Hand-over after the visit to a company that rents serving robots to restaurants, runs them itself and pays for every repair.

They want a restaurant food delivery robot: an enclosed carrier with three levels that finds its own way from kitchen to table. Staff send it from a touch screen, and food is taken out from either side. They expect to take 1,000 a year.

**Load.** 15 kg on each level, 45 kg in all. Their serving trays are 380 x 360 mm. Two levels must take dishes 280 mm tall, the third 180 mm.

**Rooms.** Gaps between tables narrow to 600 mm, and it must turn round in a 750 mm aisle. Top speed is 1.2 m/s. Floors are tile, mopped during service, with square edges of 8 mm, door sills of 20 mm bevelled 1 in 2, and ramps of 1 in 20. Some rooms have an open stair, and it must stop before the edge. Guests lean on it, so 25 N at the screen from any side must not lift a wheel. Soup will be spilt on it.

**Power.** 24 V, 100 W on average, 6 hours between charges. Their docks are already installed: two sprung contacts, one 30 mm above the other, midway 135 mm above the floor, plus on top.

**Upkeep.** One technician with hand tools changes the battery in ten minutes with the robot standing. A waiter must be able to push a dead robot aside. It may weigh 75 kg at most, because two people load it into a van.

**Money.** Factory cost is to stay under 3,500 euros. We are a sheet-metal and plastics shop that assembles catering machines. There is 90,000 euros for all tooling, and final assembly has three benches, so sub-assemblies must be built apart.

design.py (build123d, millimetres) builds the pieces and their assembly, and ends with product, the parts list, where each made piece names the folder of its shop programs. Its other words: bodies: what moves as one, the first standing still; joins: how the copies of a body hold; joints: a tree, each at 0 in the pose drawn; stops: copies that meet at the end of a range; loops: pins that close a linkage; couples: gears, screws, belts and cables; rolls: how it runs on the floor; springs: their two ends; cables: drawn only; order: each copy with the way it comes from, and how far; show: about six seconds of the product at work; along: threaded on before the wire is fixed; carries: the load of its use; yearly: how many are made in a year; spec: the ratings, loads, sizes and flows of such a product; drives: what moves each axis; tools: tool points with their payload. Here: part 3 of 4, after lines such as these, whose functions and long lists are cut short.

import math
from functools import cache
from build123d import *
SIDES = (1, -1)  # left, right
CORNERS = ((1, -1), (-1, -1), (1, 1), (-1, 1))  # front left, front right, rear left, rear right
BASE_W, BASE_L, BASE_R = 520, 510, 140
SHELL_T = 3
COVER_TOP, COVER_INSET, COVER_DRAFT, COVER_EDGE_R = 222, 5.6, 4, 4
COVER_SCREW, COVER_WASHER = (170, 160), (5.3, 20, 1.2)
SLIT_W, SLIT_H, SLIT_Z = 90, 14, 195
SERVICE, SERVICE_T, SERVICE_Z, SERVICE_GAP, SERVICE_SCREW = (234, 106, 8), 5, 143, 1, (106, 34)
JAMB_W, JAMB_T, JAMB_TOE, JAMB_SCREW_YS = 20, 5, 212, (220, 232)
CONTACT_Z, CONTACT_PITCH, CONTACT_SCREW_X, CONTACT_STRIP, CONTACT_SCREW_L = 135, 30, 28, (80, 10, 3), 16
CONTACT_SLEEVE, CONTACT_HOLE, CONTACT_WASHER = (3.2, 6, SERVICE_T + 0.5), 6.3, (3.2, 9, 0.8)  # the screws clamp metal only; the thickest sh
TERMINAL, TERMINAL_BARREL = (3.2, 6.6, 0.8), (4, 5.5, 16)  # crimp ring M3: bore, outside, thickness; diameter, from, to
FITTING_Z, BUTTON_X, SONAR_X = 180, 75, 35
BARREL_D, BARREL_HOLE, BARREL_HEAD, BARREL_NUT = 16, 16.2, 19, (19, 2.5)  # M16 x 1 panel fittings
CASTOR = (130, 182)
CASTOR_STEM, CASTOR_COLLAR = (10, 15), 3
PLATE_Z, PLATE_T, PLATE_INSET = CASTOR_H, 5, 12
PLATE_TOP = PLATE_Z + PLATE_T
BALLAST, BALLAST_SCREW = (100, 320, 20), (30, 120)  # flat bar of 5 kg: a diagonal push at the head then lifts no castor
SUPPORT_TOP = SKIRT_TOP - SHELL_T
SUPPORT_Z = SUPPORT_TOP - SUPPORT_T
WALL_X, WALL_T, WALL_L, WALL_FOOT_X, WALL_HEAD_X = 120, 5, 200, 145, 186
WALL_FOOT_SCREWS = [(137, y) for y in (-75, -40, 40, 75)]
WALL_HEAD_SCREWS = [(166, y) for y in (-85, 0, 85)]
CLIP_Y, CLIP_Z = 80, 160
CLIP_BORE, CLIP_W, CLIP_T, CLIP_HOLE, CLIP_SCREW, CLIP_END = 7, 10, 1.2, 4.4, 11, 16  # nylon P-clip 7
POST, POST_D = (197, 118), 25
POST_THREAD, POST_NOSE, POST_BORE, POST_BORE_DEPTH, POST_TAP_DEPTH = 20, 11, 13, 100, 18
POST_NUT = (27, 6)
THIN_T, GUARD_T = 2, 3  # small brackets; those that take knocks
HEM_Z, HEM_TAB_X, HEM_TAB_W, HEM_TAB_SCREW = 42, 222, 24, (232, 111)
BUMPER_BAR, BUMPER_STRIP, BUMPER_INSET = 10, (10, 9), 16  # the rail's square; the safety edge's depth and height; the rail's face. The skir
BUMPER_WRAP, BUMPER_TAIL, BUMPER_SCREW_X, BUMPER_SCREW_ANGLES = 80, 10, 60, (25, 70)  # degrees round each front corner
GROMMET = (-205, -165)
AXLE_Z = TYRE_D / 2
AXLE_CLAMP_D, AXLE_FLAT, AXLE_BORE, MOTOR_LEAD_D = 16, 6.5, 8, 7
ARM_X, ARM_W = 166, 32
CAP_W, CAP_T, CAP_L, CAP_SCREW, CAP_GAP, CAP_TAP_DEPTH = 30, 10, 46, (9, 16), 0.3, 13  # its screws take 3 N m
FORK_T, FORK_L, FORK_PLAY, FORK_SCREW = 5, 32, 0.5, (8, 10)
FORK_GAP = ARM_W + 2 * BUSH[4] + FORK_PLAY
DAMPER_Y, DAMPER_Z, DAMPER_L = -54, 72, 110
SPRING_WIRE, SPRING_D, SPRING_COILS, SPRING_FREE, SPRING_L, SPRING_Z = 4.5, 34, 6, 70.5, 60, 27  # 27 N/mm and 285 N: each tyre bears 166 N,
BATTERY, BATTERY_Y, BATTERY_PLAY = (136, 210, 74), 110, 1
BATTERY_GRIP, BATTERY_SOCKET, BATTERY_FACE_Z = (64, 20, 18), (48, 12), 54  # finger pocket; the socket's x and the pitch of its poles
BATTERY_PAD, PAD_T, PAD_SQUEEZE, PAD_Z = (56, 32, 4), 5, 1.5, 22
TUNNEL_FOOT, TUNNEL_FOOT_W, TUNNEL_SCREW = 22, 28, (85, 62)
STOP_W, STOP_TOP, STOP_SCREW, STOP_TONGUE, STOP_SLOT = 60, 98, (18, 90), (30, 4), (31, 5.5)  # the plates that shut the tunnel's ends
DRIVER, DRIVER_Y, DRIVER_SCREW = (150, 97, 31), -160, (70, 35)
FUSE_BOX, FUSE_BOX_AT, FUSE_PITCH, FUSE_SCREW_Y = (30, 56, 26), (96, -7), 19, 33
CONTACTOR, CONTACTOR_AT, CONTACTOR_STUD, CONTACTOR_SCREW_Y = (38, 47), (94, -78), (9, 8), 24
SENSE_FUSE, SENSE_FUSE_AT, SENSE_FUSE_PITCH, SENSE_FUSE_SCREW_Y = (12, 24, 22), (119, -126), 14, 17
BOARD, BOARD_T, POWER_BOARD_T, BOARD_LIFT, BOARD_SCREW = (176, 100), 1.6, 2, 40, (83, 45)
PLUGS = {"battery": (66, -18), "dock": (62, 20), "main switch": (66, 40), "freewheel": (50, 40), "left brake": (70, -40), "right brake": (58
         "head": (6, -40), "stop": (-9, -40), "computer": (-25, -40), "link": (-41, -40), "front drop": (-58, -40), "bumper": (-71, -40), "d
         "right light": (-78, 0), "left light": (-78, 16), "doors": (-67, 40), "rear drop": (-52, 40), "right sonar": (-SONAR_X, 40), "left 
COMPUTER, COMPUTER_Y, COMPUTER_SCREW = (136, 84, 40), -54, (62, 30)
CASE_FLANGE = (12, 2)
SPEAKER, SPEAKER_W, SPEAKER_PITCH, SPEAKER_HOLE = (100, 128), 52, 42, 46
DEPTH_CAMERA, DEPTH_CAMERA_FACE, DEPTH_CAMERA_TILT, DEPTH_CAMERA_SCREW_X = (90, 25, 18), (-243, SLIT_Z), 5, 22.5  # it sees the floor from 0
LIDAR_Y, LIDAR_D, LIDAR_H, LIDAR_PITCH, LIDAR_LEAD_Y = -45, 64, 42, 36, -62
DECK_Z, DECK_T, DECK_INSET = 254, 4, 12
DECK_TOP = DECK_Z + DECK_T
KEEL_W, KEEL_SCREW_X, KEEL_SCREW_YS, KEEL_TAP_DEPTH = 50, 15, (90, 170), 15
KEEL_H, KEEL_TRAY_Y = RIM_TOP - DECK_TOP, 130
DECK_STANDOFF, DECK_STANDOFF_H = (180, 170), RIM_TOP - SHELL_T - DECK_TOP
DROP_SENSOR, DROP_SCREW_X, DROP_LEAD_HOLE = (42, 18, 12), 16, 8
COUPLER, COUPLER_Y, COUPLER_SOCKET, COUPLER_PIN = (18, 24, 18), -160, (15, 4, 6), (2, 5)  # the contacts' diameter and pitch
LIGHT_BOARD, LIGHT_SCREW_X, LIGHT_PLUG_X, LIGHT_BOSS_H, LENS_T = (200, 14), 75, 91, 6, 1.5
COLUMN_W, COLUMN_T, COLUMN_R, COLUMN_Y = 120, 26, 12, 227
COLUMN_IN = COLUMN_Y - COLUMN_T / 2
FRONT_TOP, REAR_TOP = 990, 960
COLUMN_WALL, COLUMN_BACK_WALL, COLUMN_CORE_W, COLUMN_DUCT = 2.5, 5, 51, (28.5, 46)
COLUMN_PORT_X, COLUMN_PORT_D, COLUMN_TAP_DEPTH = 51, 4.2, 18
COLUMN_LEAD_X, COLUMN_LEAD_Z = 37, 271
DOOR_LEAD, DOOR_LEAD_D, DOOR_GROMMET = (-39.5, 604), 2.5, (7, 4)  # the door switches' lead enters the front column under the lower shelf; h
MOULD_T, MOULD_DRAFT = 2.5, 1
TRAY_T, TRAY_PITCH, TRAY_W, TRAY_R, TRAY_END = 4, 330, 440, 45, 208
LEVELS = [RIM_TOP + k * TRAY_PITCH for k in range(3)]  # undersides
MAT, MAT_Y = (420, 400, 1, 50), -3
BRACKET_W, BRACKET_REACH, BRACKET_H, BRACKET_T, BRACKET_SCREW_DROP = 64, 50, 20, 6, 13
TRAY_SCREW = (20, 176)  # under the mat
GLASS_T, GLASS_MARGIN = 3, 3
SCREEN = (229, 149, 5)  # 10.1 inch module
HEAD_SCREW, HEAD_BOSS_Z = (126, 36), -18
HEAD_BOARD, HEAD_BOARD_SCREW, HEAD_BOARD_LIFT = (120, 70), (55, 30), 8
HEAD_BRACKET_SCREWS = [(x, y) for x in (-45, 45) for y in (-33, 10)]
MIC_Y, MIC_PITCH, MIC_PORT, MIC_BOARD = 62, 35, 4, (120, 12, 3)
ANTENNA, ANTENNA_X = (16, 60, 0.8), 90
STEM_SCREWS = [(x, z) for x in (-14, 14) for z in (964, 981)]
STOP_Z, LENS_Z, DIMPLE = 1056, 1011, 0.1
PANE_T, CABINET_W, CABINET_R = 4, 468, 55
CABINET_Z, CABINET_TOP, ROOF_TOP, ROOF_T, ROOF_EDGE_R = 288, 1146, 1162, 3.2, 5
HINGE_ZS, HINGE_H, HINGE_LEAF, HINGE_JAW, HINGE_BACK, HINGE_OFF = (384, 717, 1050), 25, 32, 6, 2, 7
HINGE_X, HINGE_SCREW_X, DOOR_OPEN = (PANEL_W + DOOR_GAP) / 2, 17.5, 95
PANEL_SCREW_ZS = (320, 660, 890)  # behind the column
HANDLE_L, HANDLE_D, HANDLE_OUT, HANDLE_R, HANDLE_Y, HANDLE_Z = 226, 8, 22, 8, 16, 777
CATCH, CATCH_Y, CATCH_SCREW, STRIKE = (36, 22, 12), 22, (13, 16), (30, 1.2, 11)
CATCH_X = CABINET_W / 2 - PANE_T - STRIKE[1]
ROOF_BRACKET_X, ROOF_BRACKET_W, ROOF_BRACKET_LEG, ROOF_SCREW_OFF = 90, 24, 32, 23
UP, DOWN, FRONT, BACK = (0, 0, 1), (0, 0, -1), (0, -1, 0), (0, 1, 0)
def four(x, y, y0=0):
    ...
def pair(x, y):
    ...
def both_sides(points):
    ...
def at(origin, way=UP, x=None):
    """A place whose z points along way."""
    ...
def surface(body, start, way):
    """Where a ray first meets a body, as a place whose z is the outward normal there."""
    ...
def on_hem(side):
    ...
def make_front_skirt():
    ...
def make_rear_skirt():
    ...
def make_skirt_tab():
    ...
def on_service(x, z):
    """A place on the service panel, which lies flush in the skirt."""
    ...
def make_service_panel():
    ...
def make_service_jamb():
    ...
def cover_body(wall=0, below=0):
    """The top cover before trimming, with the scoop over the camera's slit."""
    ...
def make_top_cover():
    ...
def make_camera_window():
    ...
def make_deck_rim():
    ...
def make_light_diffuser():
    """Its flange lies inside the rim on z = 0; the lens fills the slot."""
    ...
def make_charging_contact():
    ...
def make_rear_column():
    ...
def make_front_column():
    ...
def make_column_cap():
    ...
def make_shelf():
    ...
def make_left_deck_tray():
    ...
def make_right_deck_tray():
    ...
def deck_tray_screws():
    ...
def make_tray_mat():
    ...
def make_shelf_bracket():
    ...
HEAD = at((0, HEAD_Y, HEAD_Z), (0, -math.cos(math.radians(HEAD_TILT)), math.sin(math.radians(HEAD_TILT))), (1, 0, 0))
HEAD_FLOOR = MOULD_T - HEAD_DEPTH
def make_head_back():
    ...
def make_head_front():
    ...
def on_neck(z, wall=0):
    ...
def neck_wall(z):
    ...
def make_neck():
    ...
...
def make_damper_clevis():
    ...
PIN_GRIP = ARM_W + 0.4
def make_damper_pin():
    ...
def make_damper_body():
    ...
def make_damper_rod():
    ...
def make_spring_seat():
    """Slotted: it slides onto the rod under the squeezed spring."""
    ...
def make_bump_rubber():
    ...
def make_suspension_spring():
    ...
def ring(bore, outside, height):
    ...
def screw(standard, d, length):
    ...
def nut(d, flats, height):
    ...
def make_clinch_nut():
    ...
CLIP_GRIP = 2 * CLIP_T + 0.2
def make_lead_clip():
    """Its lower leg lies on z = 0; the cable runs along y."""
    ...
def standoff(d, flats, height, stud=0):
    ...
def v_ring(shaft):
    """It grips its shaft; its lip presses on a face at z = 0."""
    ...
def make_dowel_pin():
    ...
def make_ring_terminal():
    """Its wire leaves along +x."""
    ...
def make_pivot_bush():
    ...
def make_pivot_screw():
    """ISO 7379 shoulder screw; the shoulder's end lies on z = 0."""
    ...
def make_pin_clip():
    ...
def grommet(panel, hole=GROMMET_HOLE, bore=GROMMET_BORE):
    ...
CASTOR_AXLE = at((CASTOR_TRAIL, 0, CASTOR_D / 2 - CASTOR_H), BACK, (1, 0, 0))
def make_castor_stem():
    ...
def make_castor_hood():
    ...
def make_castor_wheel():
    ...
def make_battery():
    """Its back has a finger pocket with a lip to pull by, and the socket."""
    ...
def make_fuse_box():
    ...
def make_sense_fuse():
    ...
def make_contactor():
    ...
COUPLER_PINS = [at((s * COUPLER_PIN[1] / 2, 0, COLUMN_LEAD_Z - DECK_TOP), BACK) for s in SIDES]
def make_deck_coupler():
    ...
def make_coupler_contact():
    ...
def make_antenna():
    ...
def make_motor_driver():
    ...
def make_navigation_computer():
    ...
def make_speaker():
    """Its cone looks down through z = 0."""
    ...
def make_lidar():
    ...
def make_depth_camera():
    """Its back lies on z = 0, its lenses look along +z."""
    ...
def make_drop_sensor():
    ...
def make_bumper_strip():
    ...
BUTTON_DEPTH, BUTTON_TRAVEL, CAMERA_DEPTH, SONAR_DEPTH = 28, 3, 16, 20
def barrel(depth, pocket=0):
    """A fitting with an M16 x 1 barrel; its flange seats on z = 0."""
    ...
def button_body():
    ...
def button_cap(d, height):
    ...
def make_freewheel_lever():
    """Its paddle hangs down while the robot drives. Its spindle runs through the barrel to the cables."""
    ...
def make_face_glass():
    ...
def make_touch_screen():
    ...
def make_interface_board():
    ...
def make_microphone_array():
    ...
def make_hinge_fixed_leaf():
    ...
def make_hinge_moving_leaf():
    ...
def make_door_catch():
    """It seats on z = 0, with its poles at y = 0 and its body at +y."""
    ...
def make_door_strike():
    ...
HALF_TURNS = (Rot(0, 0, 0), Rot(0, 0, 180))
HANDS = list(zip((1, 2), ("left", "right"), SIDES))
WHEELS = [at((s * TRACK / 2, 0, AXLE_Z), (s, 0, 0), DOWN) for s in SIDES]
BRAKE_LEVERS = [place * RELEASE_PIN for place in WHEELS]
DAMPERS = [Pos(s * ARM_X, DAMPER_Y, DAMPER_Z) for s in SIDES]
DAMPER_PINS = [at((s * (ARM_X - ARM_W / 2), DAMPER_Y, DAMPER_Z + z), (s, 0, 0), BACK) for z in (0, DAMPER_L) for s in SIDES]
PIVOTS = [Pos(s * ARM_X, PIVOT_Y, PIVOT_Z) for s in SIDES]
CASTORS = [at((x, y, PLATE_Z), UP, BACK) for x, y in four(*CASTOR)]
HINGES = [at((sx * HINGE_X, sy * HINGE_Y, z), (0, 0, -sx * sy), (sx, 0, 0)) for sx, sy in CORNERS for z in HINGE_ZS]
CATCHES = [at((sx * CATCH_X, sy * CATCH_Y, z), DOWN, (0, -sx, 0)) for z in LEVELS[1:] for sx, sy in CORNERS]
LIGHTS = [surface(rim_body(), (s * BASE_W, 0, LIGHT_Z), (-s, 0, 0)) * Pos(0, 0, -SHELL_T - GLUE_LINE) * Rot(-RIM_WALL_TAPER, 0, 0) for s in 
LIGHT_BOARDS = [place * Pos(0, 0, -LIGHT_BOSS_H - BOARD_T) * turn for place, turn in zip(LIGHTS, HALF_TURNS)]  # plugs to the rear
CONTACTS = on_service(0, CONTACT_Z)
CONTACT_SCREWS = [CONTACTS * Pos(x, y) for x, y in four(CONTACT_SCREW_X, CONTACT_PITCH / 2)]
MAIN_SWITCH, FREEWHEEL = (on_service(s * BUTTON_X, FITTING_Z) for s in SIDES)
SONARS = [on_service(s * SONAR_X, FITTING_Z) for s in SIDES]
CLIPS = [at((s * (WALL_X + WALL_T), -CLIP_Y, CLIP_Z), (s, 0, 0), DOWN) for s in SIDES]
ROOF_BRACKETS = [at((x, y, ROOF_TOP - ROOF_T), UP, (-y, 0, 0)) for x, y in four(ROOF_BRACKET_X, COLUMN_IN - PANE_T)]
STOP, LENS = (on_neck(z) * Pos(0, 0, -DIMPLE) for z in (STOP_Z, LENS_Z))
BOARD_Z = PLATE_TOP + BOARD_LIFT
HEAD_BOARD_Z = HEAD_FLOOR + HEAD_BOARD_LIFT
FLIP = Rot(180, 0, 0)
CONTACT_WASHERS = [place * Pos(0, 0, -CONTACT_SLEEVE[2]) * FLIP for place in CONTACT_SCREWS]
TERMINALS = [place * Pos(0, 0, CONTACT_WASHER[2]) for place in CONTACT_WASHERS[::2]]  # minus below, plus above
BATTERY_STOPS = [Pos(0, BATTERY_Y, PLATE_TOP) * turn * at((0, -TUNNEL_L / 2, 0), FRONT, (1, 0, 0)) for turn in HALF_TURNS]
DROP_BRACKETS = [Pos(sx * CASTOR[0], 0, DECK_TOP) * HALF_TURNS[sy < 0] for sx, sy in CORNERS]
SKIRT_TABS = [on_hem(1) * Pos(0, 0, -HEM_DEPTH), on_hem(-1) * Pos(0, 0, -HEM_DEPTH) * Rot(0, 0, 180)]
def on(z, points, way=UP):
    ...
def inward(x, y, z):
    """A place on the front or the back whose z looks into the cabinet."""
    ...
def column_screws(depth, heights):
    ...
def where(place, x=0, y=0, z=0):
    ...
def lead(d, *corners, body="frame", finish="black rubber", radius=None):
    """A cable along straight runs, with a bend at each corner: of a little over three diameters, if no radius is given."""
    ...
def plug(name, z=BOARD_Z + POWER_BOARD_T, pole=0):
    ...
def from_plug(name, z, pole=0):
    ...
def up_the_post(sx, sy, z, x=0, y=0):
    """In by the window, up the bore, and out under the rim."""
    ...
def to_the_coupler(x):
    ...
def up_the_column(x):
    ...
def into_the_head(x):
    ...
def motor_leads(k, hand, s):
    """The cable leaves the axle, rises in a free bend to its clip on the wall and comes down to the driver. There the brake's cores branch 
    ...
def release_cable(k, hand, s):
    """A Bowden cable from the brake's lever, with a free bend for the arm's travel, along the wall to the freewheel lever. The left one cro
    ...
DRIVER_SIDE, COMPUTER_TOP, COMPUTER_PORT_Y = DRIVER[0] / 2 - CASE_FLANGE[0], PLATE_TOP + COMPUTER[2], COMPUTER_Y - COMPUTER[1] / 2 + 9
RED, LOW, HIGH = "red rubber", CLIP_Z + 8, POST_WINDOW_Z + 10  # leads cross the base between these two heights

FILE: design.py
def power_leads():
    """Battery, fuse box, contactor and driver in single cores of 6 mm2; the board's feed, the sense fuse's and the charge leads in 2.5 mm2."""
    (x, pitch), back = BATTERY_SOCKET, BATTERY_Y + BATTERY[1] / 2
    plus, minus = (PLATE_TOP + BATTERY_FACE_Z + s * pitch / 2 for s in (-1, 1))
    (fuse_x, fuse_y), fuse_top, (a, b), top = FUSE_BOX_AT, PLATE_TOP + FUSE_BOX[2], CONTACTOR_AT, PLATE_TOP + CONTACTOR[1]
    (reach, high), socket, turn, side = CONTACTOR_STUD, back - BATTERY_GRIP[2] / 2, back + 17, PLATE_TOP + 20
    sense_x, sense_top, (sense_in, sense_out) = SENSE_FUSE_AT[0], PLATE_TOP + SENSE_FUSE[2], (SENSE_FUSE_AT[1] + s * SENSE_FUSE_PITCH / 2 for s in SIDES)
    cables = [
        lead(5, (x, socket, plus), (x, turn, plus), (fuse_x - 8, turn, plus), (fuse_x - 8, fuse_y + FUSE_PITCH, plus), (fuse_x - 8, fuse_y + FUSE_PITCH, fuse_top), finish=RED),
        lead(5, (x, socket, minus), (x, turn, minus), (a + 14, turn, minus), (a + 14, DRIVER_Y + 24, minus), (a + 14, DRIVER_Y + 24, side), (DRIVER_SIDE, DRIVER_Y + 24, side)),
        lead(5, (a, fuse_y, fuse_top), (a, fuse_y, LOW), (a, b + reach, LOW), (a, b + reach, top + high), finish=RED),
        lead(5, (a, b - reach, top + high), (a, b - reach, LOW), (a, DRIVER_Y + 34, LOW), (a, DRIVER_Y + 34, side), (DRIVER_SIDE, DRIVER_Y + 34, side), finish=RED),
        lead(3.5, (fuse_x + 8, fuse_y - FUSE_PITCH, fuse_top), (fuse_x + 8, fuse_y - FUSE_PITCH, LOW + 6), *from_plug("battery", LOW + 6, 2.5)[::-1], finish=RED),
        lead(3.5, (DRIVER_SIDE, DRIVER_Y - 8, side), (fuse_x + 4, DRIVER_Y - 8, side), (fuse_x + 4, DRIVER_Y - 8, LOW), *from_plug("battery", LOW, -2.5)[::-1]),
        lead(3, *from_plug("contactor", LOW - 4, -1), (a - 14, b, LOW - 4), (a - 14, b, top)),
        lead(3.5, (a + 4, b - reach - 4, top + high / 2), (sense_x, sense_in, top + high / 2), (sense_x, sense_in, sense_top), finish=RED),
        lead(2, (sense_x, sense_out, sense_top), (sense_x, sense_out, LOW - 8), *from_plug("contactor", LOW - 8, 2.5)[::-1], finish=RED)]
    for terminal, lane, level, pole, finish in zip(TERMINALS, (-90, -84), (BOARD_Z + 24, BOARD_Z + 18), (-2.5, 2.5), ("black rubber", RED)):
        x, y, z = where(terminal, TERMINAL_BARREL[2], 0, TERMINAL_BARREL[0] / 2)
        cables.append(lead(3.5, (x, y, z), (lane, y, z), (lane, CASTOR[1], level), (lane, -WALL_L / 2, level), *from_plug("dock", level, pole)[::-1], finish=finish))
    return cables


def tower_leads():
    """Up the front posts to the couplers on the deck, and from there up the front column."""
    power, stop, data, lens = (s * (COLUMN_LEAD_X + k * COUPLER_PIN[1] / 2) for s in SIDES for k in (-1, 1))
    (_, stop_y, stop_z), (_, lens_y, lens_z) = where(STOP, z=4 - BUTTON_DEPTH), where(LENS, z=2 - CAMERA_DEPTH)
    level, edge = HEAD_BOARD_Z + 6, HEAD_BOARD[1] / 2
    cables = [
        lead(4, *from_plug("head", HIGH - 12), *up_the_post(1, -1, HIGH - 12, 1.5, -2.3), *to_the_coupler(power), finish=RED),
        lead(4, *up_the_column(power), *into_the_head(power), finish=RED),
        lead(4, *from_plug("stop", HIGH - 6), *up_the_post(1, -1, HIGH - 6, 1.5, 2.3), *to_the_coupler(stop), finish="yellow rubber"),
        lead(4, *up_the_column(stop), (stop, -COLUMN_Y, FRONT_TOP + 10), (stop, stop_y, stop_z), (BARREL_D / 2 - 0.5, stop_y, stop_z), finish="yellow rubber"),
        lead(4, (-52, COMPUTER_PORT_Y, COMPUTER_TOP), (-52, COMPUTER_PORT_Y, HIGH - 14), *up_the_post(-1, -1, HIGH - 14, 1.5), *to_the_coupler(data), finish="blue rubber"),
        lead(4, *up_the_column(data), *into_the_head(data), finish="blue rubber"),
        lead(3, (0.5 - BARREL_D / 2, lens_y, lens_z), (lens, lens_y, lens_z), *into_the_head(lens)),
        lead(3, on_head(0, edge - 4, HEAD_BOARD_Z + 9), on_head(0, edge - 4, -GLASS_T - SCREEN[2])),
        lead(3, on_head(6, edge, level), on_head(6, MIC_Y, level), on_head(6, MIC_Y, HEAD_FLOOR + MIC_BOARD[2]))]
    for s in SIDES:
        film, socket = s * ANTENNA_X, s * (HEAD_BOARD[0] / 2 - 8)
        cables.append(lead(1.2, on_head(film, 0, HEAD_FLOOR + ANTENNA[2]), on_head(film, 0, level), on_head(socket, 0, level), on_head(socket, 0, HEAD_BOARD_Z + BOARD_T)))
    return cables


def door_leads():
    """The four switches lie in series, under the lower shelf. Their lead runs down the front column to the right coupler, and down the post."""
    (x, z), d, lane = DOOR_LEAD, DOOR_LEAD_D, CATCH_X - CATCH[1] - 20
    front_left, front_right, rear_left, rear_right = ([(where(place, s * d, CATCH[1] - 0.5)[:2] + [z]) for s in SIDES] for place in CATCHES[:4])

    def link(a, b):
        return lead(d, a, *[(math.copysign(lane, a[0]), p[1], z) for p in (a, b)], b)

    return [lead(d, *from_plug("doors", HIGH - 8), *up_the_post(-1, -1, HIGH - 8, 1.5, 3.6), *to_the_coupler(x)),
            lead(d, *up_the_column(x), (x, -COLUMN_Y, z), (x, front_right[1][1], z), front_right[1]),
            link(front_right[0], rear_right[1]), lead(d, rear_right[0], rear_left[1]), link(rear_left[0], front_left[1])]


def sensor_leads():
    port, rise, driver_z, (_, y, _) = (COMPUTER_PORT_Y, COMPUTER_TOP), BOARD_Z + 18, PLATE_TOP + 18, plug("driver")
    camera_x, camera_y, camera_z = where(CAMERA_SEAT, 40, 0, -14)
    edge = round_the_corner(BUMPER_INSET - BUMPER_STRIP[0] / 2, BUMPER_WRAP - 4)
    cables = [
        lead(4, *from_plug("driver", rise), (-106, y, rise), (-106, y, driver_z), (-DRIVER_SIDE, y, driver_z)),
        lead(4, (0, LIDAR_LEAD_Y, SUPPORT_Z), (0, LIDAR_LEAD_Y, HIGH - 6), (0, COMPUTER_PORT_Y, CLIP_Z), (0, *port)),
        lead(4, where(CAMERA_SEAT, camera_x), (camera_x, camera_y, camera_z), (camera_x, COMPUTER_PORT_Y, camera_z), (camera_x, *port)),
        lead(3, (-edge.X, edge.Y, BUMPER_Z - BUMPER_STRIP[1] / 2), (-edge.X, edge.Y, BUMPER_Z - 20), (*GROMMET, BUMPER_Z - 20), (*GROMMET, rise), *from_plug("bumper", rise)[::-1])]
    for name in ("computer", "link"):
        cables.append(lead(4, *from_plug(name, LOW + 4), (PLUGS[name][0], COMPUTER_PORT_Y, LOW + 4), (PLUGS[name][0], *port)))
    for bracket, (sx, sy) in zip(DROP_BRACKETS, CORNERS):
        cables.append(lead(3, *from_plug("front drop" if sy < 0 else "rear drop", HIGH, 2 * sx), *up_the_post(sx, sy, HIGH, -3), where(bracket * DROP_SEAT, z=-11), where(bracket * DROP_SEAT)))
    for name, seat, depth, level in (("main switch", MAIN_SWITCH, BUTTON_DEPTH, FITTING_Z), ("freewheel", FREEWHEEL * Pos(0, 6.5), BUTTON_DEPTH, FITTING_Z + 6),
                                     ("left sonar", SONARS[0], SONAR_DEPTH, FITTING_Z), ("right sonar", SONARS[1], SONAR_DEPTH, FITTING_Z)):
        x, y, z = where(seat, z=-depth)
        cables.append(lead(3, *from_plug(name, level), *[(x, COMPUTER_Y, level)] * ("sonar" not in name), (x, y, z)))
    for (_, hand, s), level, board in zip(HANDS, (LOW + 6, HIGH - 8), LIGHT_BOARDS):
        (x, y, z), lane, jack = where(board, -LIGHT_PLUG_X), s * (BATTERY[0] / 2 + 10), (s * 50, COMPUTER_Y + COMPUTER[1] / 2 - 9)
        cables.append(lead(3, *from_plug(f"{hand} light", level), *[(-90, POST[1], level)] * (s > 0), *up_the_post(s, 1, level, 1.5)[s > 0:], (x - s * 20, y, z), (x, y, z)))
        x, y = s * SPEAKER[0], SPEAKER[1]
        cables.append(lead(3, (x, y, PLATE_TOP + 34), (x, y, CLIP_Z + 2), (lane, jack[1], CLIP_Z + 2), (*jack, CLIP_Z + 2), (*jack, COMPUTER_TOP)))
    return cables


def harness():
    return power_leads() + [cable for hand in HANDS for cable in (*motor_leads(*hand), release_cable(*hand))] + tower_leads() + door_leads() + sensor_leads()


if __name__ == "__main__":
    m3x6, m3x8 = (screw("ISO7380", 3, length) for length in (6, 8))
    m4x6, m4x8, m4x10, m4x12 = (screw("ISO7380", 4, length) for length in (6, 8, 10, 12))
    m5x8, m5x10, m5x12, m5x16 = (screw("ISO7380", 5, length) for length in (8, 10, 12, 16))
    flanged, clinch = screw("FLANGED", 4, 8), make_clinch_nut()
    tapping, barrel_nut = screw("TAPPING", 2.9, 9.5), nut(BARREL_D, *BARREL_NUT)
    tyre, rotor, stator, brake, dowel = make_tyre(), make_motor_rotor(), make_motor_stator(), make_wheel_brake(), make_dowel_pin()
    battery_stop, drop_bracket, drop_sensor, tab, terminal = make_battery_stop(), make_drop_bracket(), make_drop_sensor(), make_skirt_tab(), make_ring_terminal()
    arm, cap, fork, bush, pivot = make_swing_arm(), make_axle_cap(), make_pivot_fork(), make_pivot_bush(), make_pivot_screw()
    damper, rod, bump, clevis, pin, clip = make_damper_body(), make_damper_rod(), make_bump_rubber(), make_damper_clevis(), make_damper_pin(), make_pin_clip()
    stem, hood, roller = make_castor_stem(), make_castor_hood(), make_castor_wheel()
    wall, post, hem, pad, speaker = make_side_wall(), make_post(), make_hem_bracket(), make_battery_pad(), make_speaker()
    contact, diffuser, light, shelf, bracket, mat = make_charging_contact(), make_light_diffuser(), make_light_board(), make_shelf(), make_shelf_bracket(), make_tray_mat()
    left_door, right_door, handle, roof_bracket = make_left_door(), make_right_door(), make_door_handle(), make_roof_bracket()
    fixed_leaf, moving_leaf, catch, strike = make_hinge_fixed_leaf(), make_hinge_moving_leaf(), make_door_catch(), make_door_strike()
    assembly = Compound(children=[
        Pos(0, 0, PLATE_Z) * make_bottom_plate(),  # Bottom plate
        Pos(0, 0, PLATE_Z) * make_ballast(),  # Ballast
        *[place * screw("ISO10642", 4, 12) for place in on(PLATE_TOP, four(*BALLAST_SCREW))],  # Ballast screw
        *[place * dowel for place in on(PLATE_TOP, dowels()[:4], DOWN) + on(PLATE_Z, dowels()[4:])],  # Dowel pin
        *[Pos(0, 0, PLATE_TOP) * turn * wall for turn in HALF_TURNS],  # Side wall
        *[place * screw("ISO4762", 5, 10) for place in on(PLATE_Z, both_sides(WALL_FOOT_SCREWS), DOWN)],  # Wall screw
        *[at((x, y, PLATE_TOP), UP, (x, 0, 0)) * post for x, y in four(*POST)],  # Post
        *[place * screw("ISO4762", 8, 20) for place in on(PLATE_Z, four(*POST), DOWN)],  # Post screw
        Pos(0, 0, SUPPORT_Z) * make_support_plate(),  # Support plate
        *[place * clinch for place in on(SUPPORT_Z, four(*COVER_SCREW), DOWN) + on(SUPPORT_TOP, sensor_screws())],  # Support nut
        *[place * m5x8 for place in on(SUPPORT_TOP, both_sides(WALL_HEAD_SCREWS))],  # Support screw
        *[place * stem for place in CASTORS],  # Castor stem
        *[place * hood for place in CASTORS],  # Castor hood
        *[place * CASTOR_AXLE * turn * roller for place in CASTORS for turn in (Rot(), FLIP)],  # Castor wheel
        *[place * nut(CASTOR_STEM[0], 16, 8.4) for place in on(PLATE_TOP, four(*CASTOR))],  # Castor nut

        *[place * stator for place in WHEELS],  # Motor stator
        *[place * brake for place in WHEELS],  # Wheel brake
        *[place * make_brake_lever() for place in BRAKE_LEVERS],  # Brake lever
        *[place * rotor for place in WHEELS],  # Motor rotor
        *[place * tyre for place in WHEELS],  # Tyre

        *[Pos(s * ARM_X, 0, 0) * arm for s in SIDES],  # Swing arm
        *[Pos(s * ARM_X, 0, AXLE_Z - AXLE_FLAT) * cap for s in SIDES],  # Axle cap

        *[at((s * ARM_X + x, y, AXLE_Z - AXLE_FLAT - CAP_T), DOWN) * screw("ISO4762", 5, 20) for s in SIDES for x, y in four(*CAP_SCREW)],  # Cap screw
        *[place * at((s * ARM_W / 2, 0, 0), (s, 0, 0)) * bush for place in PIVOTS for s in SIDES],  # Pivot bush
        *[place * turn * fork for place, turn in zip(PIVOTS, HALF_TURNS)],  # Pivot fork
        *[place * screw("ISO4762", 5, 10) for place in on(PLATE_TOP, fork_screws())],  # Fork screw
        *[place * at((s * FORK_GAP / 2, 0, 0), (-s, 0, 0)) * pivot for place, s in zip(PIVOTS, SIDES)],  # Pivot screw
        *[place * at((s * (FORK_GAP / 2 + FORK_T), 0, 0), (s, 0, 0)) * nut(8, 13, 6.8) for place, s in zip(PIVOTS, SIDES)],  # Pivot nut
        *[place * damper for place in DAMPERS],  # Damper body
        *[place * rod for place in DAMPERS],  # Damper rod
        *[place * bump for place in DAMPERS],  # Bump rubber
        *[place * make_spring_seat() for place in DAMPERS],  # Spring seat
        *[place * Pos(0, 0, SPRING_Z) * make_suspension_spring() for place in DAMPERS],  # Suspension spring
        *[place * Pos(0, 0, DAMPER_L) * clevis for place in DAMPERS],  # Damper clevis
        *[place * screw("ISO4762", 4, 12) for place in on(SUPPORT_Z, both_sides(clevis_screws()))],  # Clevis screw
        *[place * pin for place in DAMPER_PINS],  # Damper pin
        *[place * Pos(0, 0, PIN_GRIP + 0.05) * clip for place in DAMPER_PINS],  # Pin clip
        *[place * make_lead_clip() for place in CLIPS],  # Lead clip
        *[place * Pos(CLIP_SCREW, 0, CLIP_GRIP) * flanged for place in CLIPS],  # Lead clip screw

        Pos(0, BATTERY_Y, PLATE_TOP) * make_battery_tunnel(),  # Battery tunnel
        *[place * m4x8 for place in on(PLATE_TOP + THIN_T, four(*TUNNEL_SCREW, BATTERY_Y))],  # Tunnel screw
        *[place * Pos(x, y, -THIN_T) * FLIP * clinch for place in BATTERY_STOPS for x, y in pair(*STOP_SCREW)],  # Tunnel nut
        *[place * battery_stop for place in BATTERY_STOPS],  # Battery stop
        *[place * Pos(0, PAD_Z, -PAD_T) * pad for place in BATTERY_STOPS],  # Battery pad
        *[place * Pos(x, y, GUARD_T) * m4x8 for place in BATTERY_STOPS for x, y in pair(*STOP_SCREW)],  # Battery stop screw
        Pos(0, BATTERY_Y, PLATE_TOP) * make_battery(),  # Battery
        Pos(*FUSE_BOX_AT, PLATE_TOP) * make_fuse_box(),  # Fuse box
        Pos(*CONTACTOR_AT, PLATE_TOP) * make_contactor(),  # Contactor
        Pos(*SENSE_FUSE_AT, PLATE_TOP) * make_sense_fuse(),  # Sense fuse
        Pos(0, DRIVER_Y, PLATE_TOP) * make_motor_driver(),  # Motor driver
        Pos(0, COMPUTER_Y, PLATE_TOP) * make_navigation_computer(),  # Navigation computer
        *[place * m4x8 for place in on(PLATE_TOP + CASE_FLANGE[1], case_screws())],  # Case screw
        *[place * standoff(3, 5.5, BOARD_LIFT, 6) for place in on(PLATE_TOP, four(*BOARD_SCREW, DRIVER_Y))],  # Board standoff
        Pos(0, DRIVER_Y, BOARD_Z) * make_power_board(),  # Power board
        *[place * m3x6 for place in on(BOARD_Z + POWER_BOARD_T, four(*BOARD_SCREW, DRIVER_Y))],  # Board screw
        *[place * speaker for place in on(PLATE_TOP, pair(*SPEAKER))],  # Speaker
        *[place * m3x8 for place in on(PLATE_TOP + 2, speaker_screws())],  # Speaker screw
        Pos(*GROMMET, PLATE_Z) * grommet(PLATE_T),  # Plate grommet
        Pos(0, 0, BUMPER_Z) * make_bumper_rail(),  # Bumper rail
        Pos(0, 0, BUMPER_Z) * make_bumper_strip(),  # Bumper switch strip
        *[place * m4x12 for place in on(PLATE_TOP, bumper_screws())],  # Rail screw
        *[turn * hem for turn in HALF_TURNS],  # Hem bracket
        *[place * m4x8 for place in on(PLATE_Z - GUARD_T, four(*HEM_TAB_SCREW), DOWN)],  # Bracket screw
        Pos(0, LIDAR_Y, SUPPORT_Z - THIN_T) * make_lidar_plate(),  # Lidar plate
        Pos(0, LIDAR_Y, SUPPORT_Z) * make_lidar(),  # Lidar
        *[place * m3x8 for place in on(SUPPORT_Z - THIN_T, four(LIDAR_PITCH / 2, LIDAR_PITCH / 2, LIDAR_Y), DOWN)],  # Lidar screw
        Location() * make_camera_bracket(),  # Camera bracket
        CAMERA_SEAT * make_depth_camera(),  # Depth camera
        *[CAMERA_SEAT * Pos(x, y, -THIN_T) * FLIP * m3x8 for x, y in pair(DEPTH_CAMERA_SCREW_X, 0)],  # Depth camera screw
        *[place * m4x8 for place in on(SUPPORT_Z - THIN_T, sensor_screws(), DOWN)],  # Sensor mount screw

        Location() * make_front_skirt(),  # Front skirt
        Location() * make_rear_skirt(),  # Rear skirt
        *[place * tab for place in SKIRT_TABS],  # Skirt tab
        *[on_hem(s) * screw("ISO10642", 3, 12) for s in SIDES],  # Skirt screw
        *[Pos(s * SERVICE_SCREW[0], 0, 0) * make_service_jamb() for s in SIDES],  # Service jamb
        *[place * m5x10 for place in on(PLATE_TOP + JAMB_T, jamb_screws())],  # Jamb screw
        on_service(0, SERVICE_Z) * make_service_panel(),  # Service panel
        *[on_service(x, z) * screw("FLANGED", 4, 10) for x, z in four(*SERVICE_SCREW, SERVICE_Z)],  # Service screw
        *[CONTACTS * Pos(0, s * CONTACT_PITCH / 2) * contact for s in SIDES],  # Charging contact
        *[place * Pos(0, 0, CONTACT_STRIP[2]) * screw("ISO10642", 3, CONTACT_SCREW_L) for place in CONTACT_SCREWS],  # Contact screw
        *[place * Pos(0, 0, -CONTACT_SLEEVE[2]) * ring(*CONTACT_SLEEVE) for place in CONTACT_SCREWS],  # Contact sleeve
        *[place * ring(*CONTACT_WASHER) for place in CONTACT_WASHERS],  # Contact washer
        *[place * terminal for place in TERMINALS],  # Ring terminal
        *[place * Pos(0, 0, CONTACT_WASHER[2] + TERMINAL[2] * (k % 2 == 0)) * nut(3, 5.5, 4) for k, place in enumerate(CONTACT_WASHERS)],  # Contact nut
        MAIN_SWITCH * button_body(),  # Main switch
        MAIN_SWITCH * button_cap(12, 1.5),  # Main switch cap
        FREEWHEEL * barrel(BUTTON_DEPTH, BUTTON_DEPTH + 2),  # Freewheel control
        FREEWHEEL * make_freewheel_lever(),  # Freewheel lever
        *[place * barrel(SONAR_DEPTH) for place in SONARS],  # Ultrasonic sensor
        *[place * Pos(0, 0, -SERVICE_T) * FLIP * barrel_nut for place in (MAIN_SWITCH, FREEWHEEL, *SONARS)],  # Skirt panel nut
        *[place * standoff(4, 7, COVER_TOP - SHELL_T - SUPPORT_TOP, 6) for place in on(SUPPORT_TOP, four(*COVER_SCREW))],  # Cover standoff
        *[place * v_ring(POST_D) for place in on(COVER_TOP - SHELL_T, four(*POST))],  # Post seal
        Pos(0, LIDAR_Y, COVER_TOP - SHELL_T) * v_ring(LIDAR_D),  # Lidar seal
        Location() * make_top_cover(),  # Top cover
        surface(cover_body(), (0, -BASE_L, SLIT_Z), BACK) * Pos(0, 0, -THIN_T - 0.5) * make_camera_window(),  # Camera window
        *[place * ring(*COVER_WASHER) for place in on(COVER_TOP, four(*COVER_SCREW))],  # Cover washer
        *[place * screw("FLANGED", 4, 10) for place in on(COVER_TOP + COVER_WASHER[2], four(*COVER_SCREW))],  # Cover screw

        Pos(0, 0, DECK_Z) * make_deck_plate(),  # Deck plate
        *[place * nut(POST_THREAD, *POST_NUT) for place in on(DECK_TOP, four(*POST))],  # Post nut
        Pos(0, 0, DECK_TOP) * make_keel(),  # Keel
        *[place * m5x16 for place in on(DECK_Z, keel_screws(), DOWN)],  # Keel screw
        Pos(0, -COLUMN_Y, DECK_TOP) * make_front_column(),  # Front column
        Pos(0, COLUMN_Y, DECK_TOP) * Rot(0, 0, 180) * make_rear_column(),  # Rear column
        *[place * m5x16 for place in on(DECK_Z, four(COLUMN_PORT_X, COLUMN_Y), DOWN)],  # Column screw
        *[at((x, y, DECK_TOP + KEEL_H / 2), (0, y, 0)) * m5x16 for x, y in four(KEEL_SCREW_X, COLUMN_IN + COLUMN_BACK_WALL)],  # Keel bolt
        *[at((s * COLUMN_LEAD_X, -COLUMN_IN - COLUMN_WALL, COLUMN_LEAD_Z), BACK) * grommet(COLUMN_WALL) for s in SIDES],  # Column grommet
        at((DOOR_LEAD[0], -COLUMN_IN - COLUMN_WALL, DOOR_LEAD[1]), BACK) * grommet(COLUMN_WALL, *DOOR_GROMMET),  # Door lead grommet
        Pos(0, COLUMN_Y, REAR_TOP) * make_column_cap(),  # Column cap
        *[place * standoff(4, 7, DECK_STANDOFF_H) for place in on(DECK_TOP, four(*DECK_STANDOFF))],  # Deck standoff
        *[place * m4x10 for place in on(DECK_Z, four(*DECK_STANDOFF), DOWN)],  # Standoff screw
        *[place * drop_bracket for place in DROP_BRACKETS],  # Drop bracket
        *[place * m4x6 for place in on(DECK_TOP + THIN_T, drop_bracket_screws())],  # Drop bracket screw
        *[place * DROP_SEAT * drop_sensor for place in DROP_BRACKETS],  # Drop sensor
        *[place * DROP_SEAT * Pos(x, y, 2) * m3x6 for place in DROP_BRACKETS for x, y in pair(DROP_SCREW_X, 0)],  # Drop sensor screw
        *[place * make_deck_coupler() for place in on(DECK_TOP, pair(COLUMN_LEAD_X, COUPLER_Y))],  # Deck coupler
        *[place * seat * make_coupler_contact() for place in on(DECK_TOP, pair(COLUMN_LEAD_X, COUPLER_Y)) for seat in COUPLER_PINS],  # Coupler contact
        Location() * make_deck_rim(),  # Deck rim
        *[place * diffuser for place in LIGHTS],  # Light diffuser
        *[place * light for place in LIGHT_BOARDS],  # Light board
        *[place * Pos(x, y) * FLIP * screw("TAPPING", 2.2, 6.5) for place in LIGHT_BOARDS for x, y in pair(LIGHT_SCREW_X, 0)],  # Light screw
        Pos(0, 0, LEVELS[0]) * make_left_deck_tray(),  # Left deck tray
        Pos(0, 0, LEVELS[0]) * make_right_deck_tray(),  # Right deck tray
        *[place * screw("ISO10642", 4, 12) for place in on(LEVELS[0] + TRAY_T, deck_tray_screws())],  # Deck tray screw
        *[turn * Pos(0, -COLUMN_IN, z) * bracket for z in LEVELS[1:] for turn in HALF_TURNS],  # Shelf bracket
        *[place * m5x12 for place in column_screws(BRACKET_T, [z - BRACKET_SCREW_DROP for z in LEVELS[1:]])],  # Shelf bracket screw
        *[Pos(0, 0, z) * shelf for z in LEVELS[1:]],  # Shelf
        *[place * screw("ISO10642", 4, 10) for z in LEVELS[1:] for place in on(z + TRAY_T, four(*TRAY_SCREW))],  # Shelf screw
        *[Pos(0, MAT_Y, z + TRAY_T) * mat for z in LEVELS],  # Tray mat

        Location() * make_neck(),  # Neck
        *[place * m5x12 for place in on(FRONT_TOP + MOULD_T, pair(COLUMN_PORT_X, -COLUMN_Y))],  # Neck screw
        STOP * button_body(),  # Stop button
        STOP * button_cap(20, 5),  # Stop button cap
        LENS * barrel(CAMERA_DEPTH),  # Wide-angle camera
        *[on_neck(z) * Pos(0, 0, -neck_wall(z) - 0.02) * FLIP * barrel_nut for z in (STOP_Z, LENS_Z)],  # Neck panel nut
        Location() * make_head_bracket(),  # Head bracket
        *[at((x, -COLUMN_IN, z), BACK) * screw("ISO10642", 4, 10) for x, z in STEM_SCREWS],  # Head bracket screw
        HEAD * make_head_back(),  # Head back
        *[HEAD * place * flanged for place in on(HEAD_FLOOR, HEAD_BRACKET_SCREWS)],  # Head mounting screw
        HEAD * Pos(0, 0, HEAD_BOARD_Z) * make_interface_board(),  # Interface computer
        *[HEAD * place * tapping for place in on(HEAD_BOARD_Z + BOARD_T, four(*HEAD_BOARD_SCREW))],  # Interface screw
        HEAD * Pos(0, MIC_Y, HEAD_FLOOR) * make_microphone_array(),  # Microphone array
        *[HEAD * place * make_antenna() for place in on(HEAD_FLOOR, pair(ANTENNA_X, 0))],  # Antenna
        HEAD * make_head_front(),  # Head front
        HEAD * make_face_glass(),  # Face glass
        HEAD * make_touch_screen(),  # Touch screen
        *[HEAD * place * tapping for place in on(HEAD_BOSS_Z - 2, four(*HEAD_SCREW), DOWN)],  # Head screw

        at((0, -COLUMN_IN, 0), BACK, (-1, 0, 0)) * make_front_panel(),  # Front panel
        at((0, COLUMN_IN, 0), FRONT, (1, 0, 0)) * make_rear_panel(),  # Rear panel
        *[place * screw("FLANGED", 5, 12) for place in column_screws(PANE_T, PANEL_SCREW_ZS)],  # Panel screw
        *[place * roof_bracket for place in ROOF_BRACKETS],  # Roof bracket
        *[place * seat * clinch for place in ROOF_BRACKETS for seat in (at((0, ROOF_SCREW_OFF, -THIN_T), DOWN), at((0, THIN_T, -ROOF_SCREW_OFF), BACK))],  # Roof bracket nut
        *[inward(x, y, ROOF_TOP - ROOF_T - ROOF_SCREW_OFF) * FLIP * flanged for x, y in four(ROOF_BRACKET_X, COLUMN_IN)],  # Roof bracket screw
        Pos(0, 0, ROOF_Z) * make_roof(),  # Roof
        *[place * flanged for place in on(ROOF_TOP, roof_screws())],  # Roof screw
        *[place * fixed_leaf for place in HINGES],  # Hinge fixed leaf
        *[place * moving_leaf for place in HINGES],  # Hinge moving leaf
        *[place * at((s * HINGE_SCREW_X, HINGE_OFF + PANE_T + HINGE_BACK, 0), BACK) * m4x10 for s in SIDES for place in HINGES],  # Hinge screw
        *[turn * left_door for turn in HALF_TURNS],  # Left door
        *[turn * right_door for turn in HALF_TURNS],  # Right door
        *[at((x, y, HANDLE_Z), (x, 0, 0), UP) * handle for x, y in four(CABINET_W / 2, HANDLE_Y)],  # Door handle
        *[at((x, y, HANDLE_Z + s * HANDLE_L / 2), (-x, 0, 0)) * m4x10 for x, y in four(CABINET_W / 2 - PANE_T, HANDLE_Y) for s in SIDES],  # Handle screw
        *[place * catch for place in CATCHES[:4]],  # Door switch catch
        *[place * catch for place in CATCHES[4:]],  # Door catch
        *[place * Pos(x, y, 3) * m3x6 for place in CATCHES for x, y in pair(*CATCH_SCREW)],  # Catch screw
        *[place * strike for place in CATCHES],  # Door strike
    ])


# ---------------------------------------------------------------- product

def c(name, *numbers):
    """Names of copies."""
    return [f"{name}-{k}" for k in numbers or (1,)]


def first(name, count):
    return c(name, *range(1, count + 1))


def lot(name, size, k):
    """The copies that belong to the k-th wheel, door or shelf."""
    return c(name, *range(size * (k - 1) + 1, size * k + 1))


def each(k, *names):
    return [f"{name}-{k}" for name in names]


def put(copies, way=None, travel=20, **more):
    return {"put": copies, **({"from": list(way), "travel": travel} if way else {}), **more}


def group(name, steps, way=None, travel=20, **more):
    return [{"group": name, "steps": steps}, put(["@" + name], way, travel, **more)]


def thread(male, d, pitch, start, end):
    return {"male": male, "d": d, "pitch": pitch, "from": list(start), "to": list(end)}


def bought(name, finish, grams, material=None, threads=None, **more):
    return {"bought": name, "finish": finish, "grams": grams, **({"material": material} if material else {}), **({"threads": threads} if threads else {}), **more}


def flanged_screw(d, pitch, length, grams):
    return bought(f"flanged button head socket screw M{d} x {length}, stainless A2", "stainless steel", grams, "stainless steel", [thread(True, d, pitch, (0, 0, 0), (0, 0, -length))])


STEEL, GALVANISED, SHEET_ALU, ALU = "mild steel S235", "galvanised steel DX51D", "aluminium 5052-H32", "aluminium 6061-T6"
WHITE, SILVER, GREY, BLACK = "#f4f4f2", "#b4b7ba", "#4b4d50", "#1a1a1c"
MADE = {
    "Bottom plate": (STEEL, "zinc steel"), "Ballast": (STEEL, "zinc steel"), "Side wall": (STEEL, "zinc steel"), "Support plate": (GALVANISED, "zinc steel"), "Deck plate": (STEEL, f"{BLACK} paint"),
    "Post": (ALU, "aluminium"), "Keel": ("aluminium 6063-T6", "aluminium"), "Hem bracket": (GALVANISED, "zinc steel"), "Bumper rail": ("aluminium 6063-T6", "aluminium"),
    "Camera bracket": (GALVANISED, "zinc steel"), "Battery stop": (GALVANISED, "zinc steel"), "Battery tunnel": (GALVANISED, "zinc steel"), "Battery pad": ("foam", "black rubber"),
    "Lidar plate": (GALVANISED, "zinc steel"), "Drop bracket": (GALVANISED, "zinc steel"), "Skirt tab": ("ABS", f"{WHITE} plastic"), "Rear skirt": ("ABS", f"{WHITE} plastic"),
    "Swing arm": (ALU, "aluminium"), "Axle cap": (STEEL, "zinc steel"), "Pivot fork": (STEEL, "zinc steel"), "Damper clevis": (ALU, "aluminium"),
    "Damper pin": ("stainless steel 303", "stainless steel"), "Suspension spring": ("spring steel", "red paint"),
    "Power board": ("FR4", "green plastic"), "Light board": ("FR4", "white plastic"),
    "Front skirt": ("ABS", f"{WHITE} plastic"), "Top cover": ("ABS", f"{SILVER} paint"), "Deck rim": ("ABS", f"{SILVER} paint"), "Camera window": ("acrylic", "smoked"),
    "Light diffuser": ("PC", "#3fd6cf plastic"), "Service panel": ("acetal (POM)", f"{WHITE} plastic"), "Charging contact": ("brass C260", "nickel"),
    "Front column": ("aluminium 6063-T6", f"{WHITE} paint"), "Rear column": ("aluminium 6063-T6", f"{WHITE} paint"), "Column cap": ("ABS", f"{WHITE} plastic"),
    "Left deck tray": (SHEET_ALU, f"{GREY} paint"), "Shelf": (SHEET_ALU, f"{GREY} paint"), "Shelf bracket": ("aluminium 6063-T6", f"{GREY} paint"), "Tray mat": ("rubber EPDM", f"{GREY} plastic"),
    "Neck": ("ABS", f"{WHITE} plastic"), "Head back": ("ABS", f"{WHITE} plastic"), "Head front": ("ABS", f"{WHITE} plastic"), "Head bracket": (STEEL, "zinc steel"),
    "Front panel": ("acrylic", "smoked"), "Rear panel": ("acrylic", "smoked"), "Left door": ("acrylic", "clear"), "Right door": ("acrylic", "clear"), "Roof": ("ABS", "#d2d3d4 plastic"),
    "Roof bracket": (GALVANISED, "zinc steel"), "Door handle": ("stainless steel 304", f"{BLACK} paint"), "Service jamb": (STEEL, "zinc steel"), "Right deck tray": (SHEET_ALU, f"{GREY} paint")}
THREADED = {"Post": {"threads": [thread(True, POST_THREAD, 1.5, (0, 0, POST_L + POST_RELIEF[1]), (0, 0, POST_L + POST_NOSE)), thread(False, 8, 1.25, (0, 0, 0), (0, 0, POST_TAP_DEPTH))]}}
STANDARD = {
    "ISO7380 M3x6": ("Board screw", "Catch screw", "Drop sensor screw"), "ISO7380 M3x8": ("Speaker screw", "Lidar screw", "Depth camera screw"), "ISO7380 M4x6": ("Drop bracket screw",),
    "ISO7380 M4x8": ("Case screw", "Bracket screw", "Sensor mount screw", "Tunnel screw", "Battery stop screw"), "CLINCH M4": ("Support nut", "Tunnel nut", "Roof bracket nut"),
    "ISO7380 M4x10": ("Standoff screw", "Hinge screw", "Handle screw"), "ISO7380 M4x12": ("Rail screw",), "ISO7380 M5x8": ("Support screw",),
    "ISO7380 M5x10": ("Jamb screw",), "ISO7380 M5x12": ("Shelf bracket screw", "Neck screw"), "ISO7380 M5x16": ("Keel screw", "Column screw", "Keel bolt"),
    "ISO4762 M4x12": ("Clevis screw",), "ISO4762 M5x10": ("Wall screw", "Fork screw"), "ISO4762 M5x20": ("Cap screw",), "ISO4762 M8x20": ("Post screw",),
    "ISO10642 M3x12": ("Skirt screw",), "ISO10642 M3x16": ("Contact screw",), "ISO10642 M4x10": ("Shelf screw", "Head bracket screw"), "ISO10642 M4x12": ("Deck tray screw", "Ballast screw"),
    "TAPPING 2.2x6.5": ("Light screw",), "TAPPING 2.9x9.5": ("Interface screw", "Head screw"),
    "ISO10511 M3": ("Contact nut",), "ISO4032 M10": ("Castor nut",), "ISO4032 M8": ("Pivot nut",), "DIN6799 6": ("Pin clip",), "ISO2338 4x10": ("Dowel pin",)}
MOTOR = "6.5 inch hub servo motor 24 V 150 W, 7 N m, with tyre, encoder, Hall sensors, spring-applied brake 8 N m with hand release, and lead"
CASTOR_UNIT = "hooded twin castor 75 with polyurethane treads and ball-bearing swivel, stem M10 x 15, 75 kg"
DAMPER_UNIT, HINGE_UNIT = "coil-over oil damper 110 between eyes, 1.2 N s/mm, 8 mm eyes, with bump rubber of 70 Shore A", "clamp hinge for 4 mm panes, 25 high, stops at 95 degrees"
STOP_UNIT, SWITCH_UNIT = "latching stop button 16 mm, red mushroom, 2 NC, 24 V 3 A", "latching push switch 16 mm, 36 V 5 A"
FREEWHEEL_UNIT = "quarter-turn cable control M16, locks past centre, with two Bowden cables of 6 stroke and an NC switch, 36 V 2 A"
COUPLER_UNIT = "through coupler for two latching plugs, 3 A, with adhesive foot"
BARREL_THREAD = [thread(True, BARREL_D, 1, (0, 0, 0), (0, 0, -12))]
PANEL_NUT = bought("thin panel nut M16x1, hexagon 19, 2.5 thick, brass", "brass", 2.6, "brass", [thread(False, BARREL_D, 1, (0, 0, 0), (0, 0, BARREL_NUT[1]))])
COVER_STANDOFF_H = COVER_TOP - SHELL_T - SUPPORT_TOP
UNITS = {
    "Motor stator": bought(MOTOR, "steel", 1550, "steel"), "Wheel brake": bought(MOTOR, "zinc steel", 620, "steel"), "Brake lever": bought(MOTOR, "zinc steel", 10, "steel"),
    "Motor rotor": bought(MOTOR, "#2e3033 paint", 1150, "aluminium"), "Tyre": bought(MOTOR, "black rubber", 280, "rubber"),
    "Pivot bush": bought("flanged plain bush 10 x 12 x 10, flange 18, plastic", "#d8cf9c plastic", 0.7, "acetal"),
    "Pivot screw": bought("shoulder screw 10 x 40, M8, ISO 7379, 12.9", "blackened steel", 39, "steel", [thread(True, 8, 1.25, (0, 0, -2.8), (0, 0, -13))]),
    "Damper body": bought(DAMPER_UNIT, "black paint", 75, "aluminium"), "Damper rod": bought(DAMPER_UNIT, "chrome", 45, "steel"), "Bump rubber": bought(DAMPER_UNIT, "black rubber", 2, "rubber"),
    "Spring seat": bought(DAMPER_UNIT, "black paint", 7, "aluminium"),
    "Castor stem": bought(CASTOR_UNIT, "zinc steel", 35, "steel", [thread(True, CASTOR_STEM[0], 1.5, (0, 0, 0), (0, 0, CASTOR_STEM[1]))]),
    "Castor hood": bought(CASTOR_UNIT, f"{BLACK} plastic", 67, "PA6"), "Castor wheel": bought(CASTOR_UNIT, f"{BLACK} plastic", 51, "PA6"),
    "Post nut": bought("thin hexagon lock nut M20x1.5, 27 across flats, 6 high, steel", "zinc steel", 15, "steel", [thread(False, POST_THREAD, 1.5, (0, 0, 0), (0, 0, POST_NUT[1]))]),
    **dict.fromkeys(("Head mounting screw", "Roof bracket screw", "Roof screw", "Lead clip screw"), flanged_screw(4, 0.7, 8, 1.4)),
    **dict.fromkeys(("Service screw", "Cover screw"), flanged_screw(4, 0.7, 10, 1.6)), "Panel screw": flanged_screw(5, 0.8, 12, 3),
    "Cover washer": bought("large or penny washer M5, 20 x 1.2, zinc steel", "zinc steel", 2.8, "steel"),
    "Lead clip": bought("nylon P-clip 7 mm, 10 wide, M4, black", "black plastic", 0.65, "PA6", flexible=True),
    "Skirt panel nut": PANEL_NUT, "Neck panel nut": PANEL_NUT,
    "Board standoff": bought("brass pillar M3 x 40, stud 6, hexagon 5.5", "brass", 8.9, "brass",
                             [thread(True, 3, 0.5, (0, 0, 0), (0, 0, -6)), thread(False, 3, 0.5, (0, 0, BOARD_LIFT), (0, 0, BOARD_LIFT - 6))]),
    "Cover standoff": bought("brass pillar M4 x 12, stud 6, hexagon 7", "brass", 4, "brass",
                             [thread(True, 4, 0.7, (0, 0, 0), (0, 0, -6)), thread(False, 4, 0.7, (0, 0, COVER_STANDOFF_H), (0, 0, COVER_STANDOFF_H - 8))]),
    "Deck standoff": bought("brass pillar M4 x 20, tapped through, hexagon 7", "brass", 5.6, "brass", [thread(False, 4, 0.7, (0, 0, 0), (0, 0, DECK_STANDOFF_H))]),
    "Plate grommet": bought("rubber grommet 14 x 10 for 5 mm plate", "black rubber", 1.1, "rubber"), "Column grommet": bought("rubber grommet 14 x 10 for 2.5 mm sheet", "black rubber", 0.8, "rubber"),
    "Door lead grommet": bought("rubber grommet 7 x 4 for 2.5 mm sheet", "black rubber", 0.3, "rubber"),
    "Post seal": bought("V-ring seal for a 25 mm shaft, NBR", "black rubber", 1.9, "rubber NBR"), "Lidar seal": bought("V-ring seal for a 64 mm shaft, NBR", "black rubber", 4.5, "rubber NBR"),
    "Contact sleeve": bought("round brass spacer M3 x 5.5, outside 6", "brass", 0.94, "brass"), "Contact washer": bought("large washer ISO7093 M3, 9 x 0.8, brass", "brass", 0.4, "brass"),
    "Ring terminal": bought("crimp ring terminal M3, 1.5-2.5 mm2", "tin", 0.7, "copper"),
    "Fuse box": bought("fuse box with cover, 32 V, one feed, fuses of 40 A and 20 A", f"{BLACK} plastic", 60),
    "Sense fuse": bought("mini blade fuse holder with cover, 32 V, fuse of 1 A", f"{BLACK} plastic", 9),
    "Contactor": bought("sealed DC contactor 50 A, coil 24 V 3 W", f"{BLACK} plastic", 120),
    "Deck coupler": bought(COUPLER_UNIT, "white plastic", 6), "Coupler contact": bought(COUPLER_UNIT, "brass", 0.4, "brass"),
    "Antenna": bought("adhesive film antenna 60 x 16, 4G and Wi-Fi, with coax lead", "black plastic", 1.5),
    "Battery": bought("lithium-ion battery pack 24 V 30 Ah, 18650 cells, with protection board 60 A, thermistor, grip and XT90 socket", "#2a63c8 plastic", 4600),
    "Motor driver": bought("two-channel hub servo driver 24 V, 2 x 15 A, 30 A peak, CAN, with logic supply and enable input", f"{BLACK} paint", 430, "aluminium"),
    "Navigation computer": bought("sealed navigation computer, six cores, 12 V 15 W", "aluminium", 480, "aluminium"),
    "Speaker": bought("2 inch voice loudspeaker, 4 ohm 5 W", "zinc steel", 106),
    "Lidar": bought("360 degree lidar, 40 m, 5 V 2 W", f"{BLACK} plastic", 150, None, [thread(False, 3, 0.5, (x, y, 0), (x, y, 7)) for x, y in four(LIDAR_PITCH / 2, LIDAR_PITCH / 2)]),
    "Depth camera": bought("depth camera 1280 x 800, 90 x 65 degrees, USB 5 V 2 W", f"{BLACK} paint", 70, None,
                           [thread(False, 3, 0.5, (x, y, 0), (x, y, 7)) for x, y in pair(DEPTH_CAMERA_SCREW_X, 0)]),
    "Drop sensor": bought("time-of-flight distance sensor with switching output, 2 m, 5 V 0.4 W", f"{BLACK} plastic", 8),
    "Bumper switch strip": bought("safety edge switch strip 9 x 10, 600 long, with 8k2 end resistor, 24 V", "black rubber", 50, "rubber"),
    "Ultrasonic sensor": bought("ultrasonic sensor M16, 5 V 0.1 W", f"{BLACK} plastic", 9, None, BARREL_THREAD),
    "Wide-angle camera": bought("camera M16, 2 MP, 145 degrees, USB 5 V 1 W", f"{BLACK} paint", 10, None, BARREL_THREAD),
    "Main switch": bought(SWITCH_UNIT, "stainless steel", 14, None, BARREL_THREAD), "Main switch cap": bought(SWITCH_UNIT, "stainless steel", 2),
    "Freewheel control": bought(FREEWHEEL_UNIT, "stainless steel", 25, None, BARREL_THREAD), "Freewheel lever": bought(FREEWHEEL_UNIT, "stainless steel", 32, "stainless steel"),
    "Stop button": bought(STOP_UNIT, f"{BLACK} plastic", 10, None, BARREL_THREAD), "Stop button cap": bought(STOP_UNIT, "#b0182c plastic", 2),
    "Interface computer": bought("interface computer module with heat sink, 4G and Wi-Fi, 12 V 5 W", "green plastic", 95),
    "Microphone array": bought("linear array of four microphones, USB 5 V 0.3 W", "green plastic", 8),
    "Face glass": bought("cover glass 290 x 192 x 3, toughened, dark", "#2b2f33 paint", 400, "glass"),
    "Touch screen": bought("touch screen module 10.1 inch, 12 V 4 W", "steel", 230),
    "Hinge fixed leaf": bought(HINGE_UNIT, "chrome", 48, "zinc", [thread(False, 4, 0.7, (-HINGE_SCREW_X, HINGE_OFF, 0), (-HINGE_SCREW_X, HINGE_OFF - HINGE_JAW + 1, 0))]),
    "Hinge moving leaf": bought(HINGE_UNIT, "chrome", 42, "zinc", [thread(False, 4, 0.7, (HINGE_SCREW_X, HINGE_OFF, 0), (HINGE_SCREW_X, HINGE_OFF - HINGE_JAW + 1, 0))]),
    "Door catch": bought("magnetic catch 36 x 22, 1 kg", f"{BLACK} plastic", 12), "Door strike": bought("steel strike plate 30 x 11 for a magnetic catch, self-adhesive", "zinc steel", 3, "steel"),
    "Door switch catch": bought("magnetic catch 36 x 22, 1 kg, with reed switch, 24 V 0.1 A", f"{BLACK} plastic", 13)}

PLACES = list(zip((1, 2, 3, 4), ("front left", "front right", "rear left", "rear right"), CORNERS))
DOORS = {1: "Left door-1", 2: "Right door-1", 3: "Right door-2", 4: "Left door-2"}
DECK_TRAYS = c("Left deck tray") + c("Right deck tray")
BUTTONS = {"Stop button": STOP, "Main switch": MAIN_SWITCH}

def bodies():
    found = {"frame": []}
    for k, hand, s in HANDS:
        found[f"{hand} arm"] = each(k, "Swing arm", "Axle cap", "Motor stator", "Wheel brake", "Damper pin", "Pin clip") + lot("Cap screw", 4, k) + lot("Pivot bush", 2, k)
        found[f"{hand} wheel"], found[f"{hand} brake lever"] = each(k, "Motor rotor", "Tyre"), each(k, "Brake lever")
        found[f"{hand} damper"], found[f"{hand} damper rod"] = each(k, "Damper body", "Suspension spring"), each(k, "Damper rod", "Bump rubber", "Spring seat")
    for k, place, _ in PLACES:
        found[f"{place} castor"] = c("Castor hood", k)
        for n, wheel in enumerate(lot("Castor wheel", 2, k), 1):
            found[f"{place} castor wheel {n}"] = [wheel]
        found[f"{place} door"] = [DOORS[k]] + c("Door handle", k) + lot("Handle screw", 2, k) + lot("Hinge moving leaf", 3, k) + lot("Hinge screw", 3, k) + c("Door strike", k, k + 4)
    return found | {name.lower(): c(name + " cap") for name in BUTTONS} | {"freewheel lever": c("Freewheel lever")}
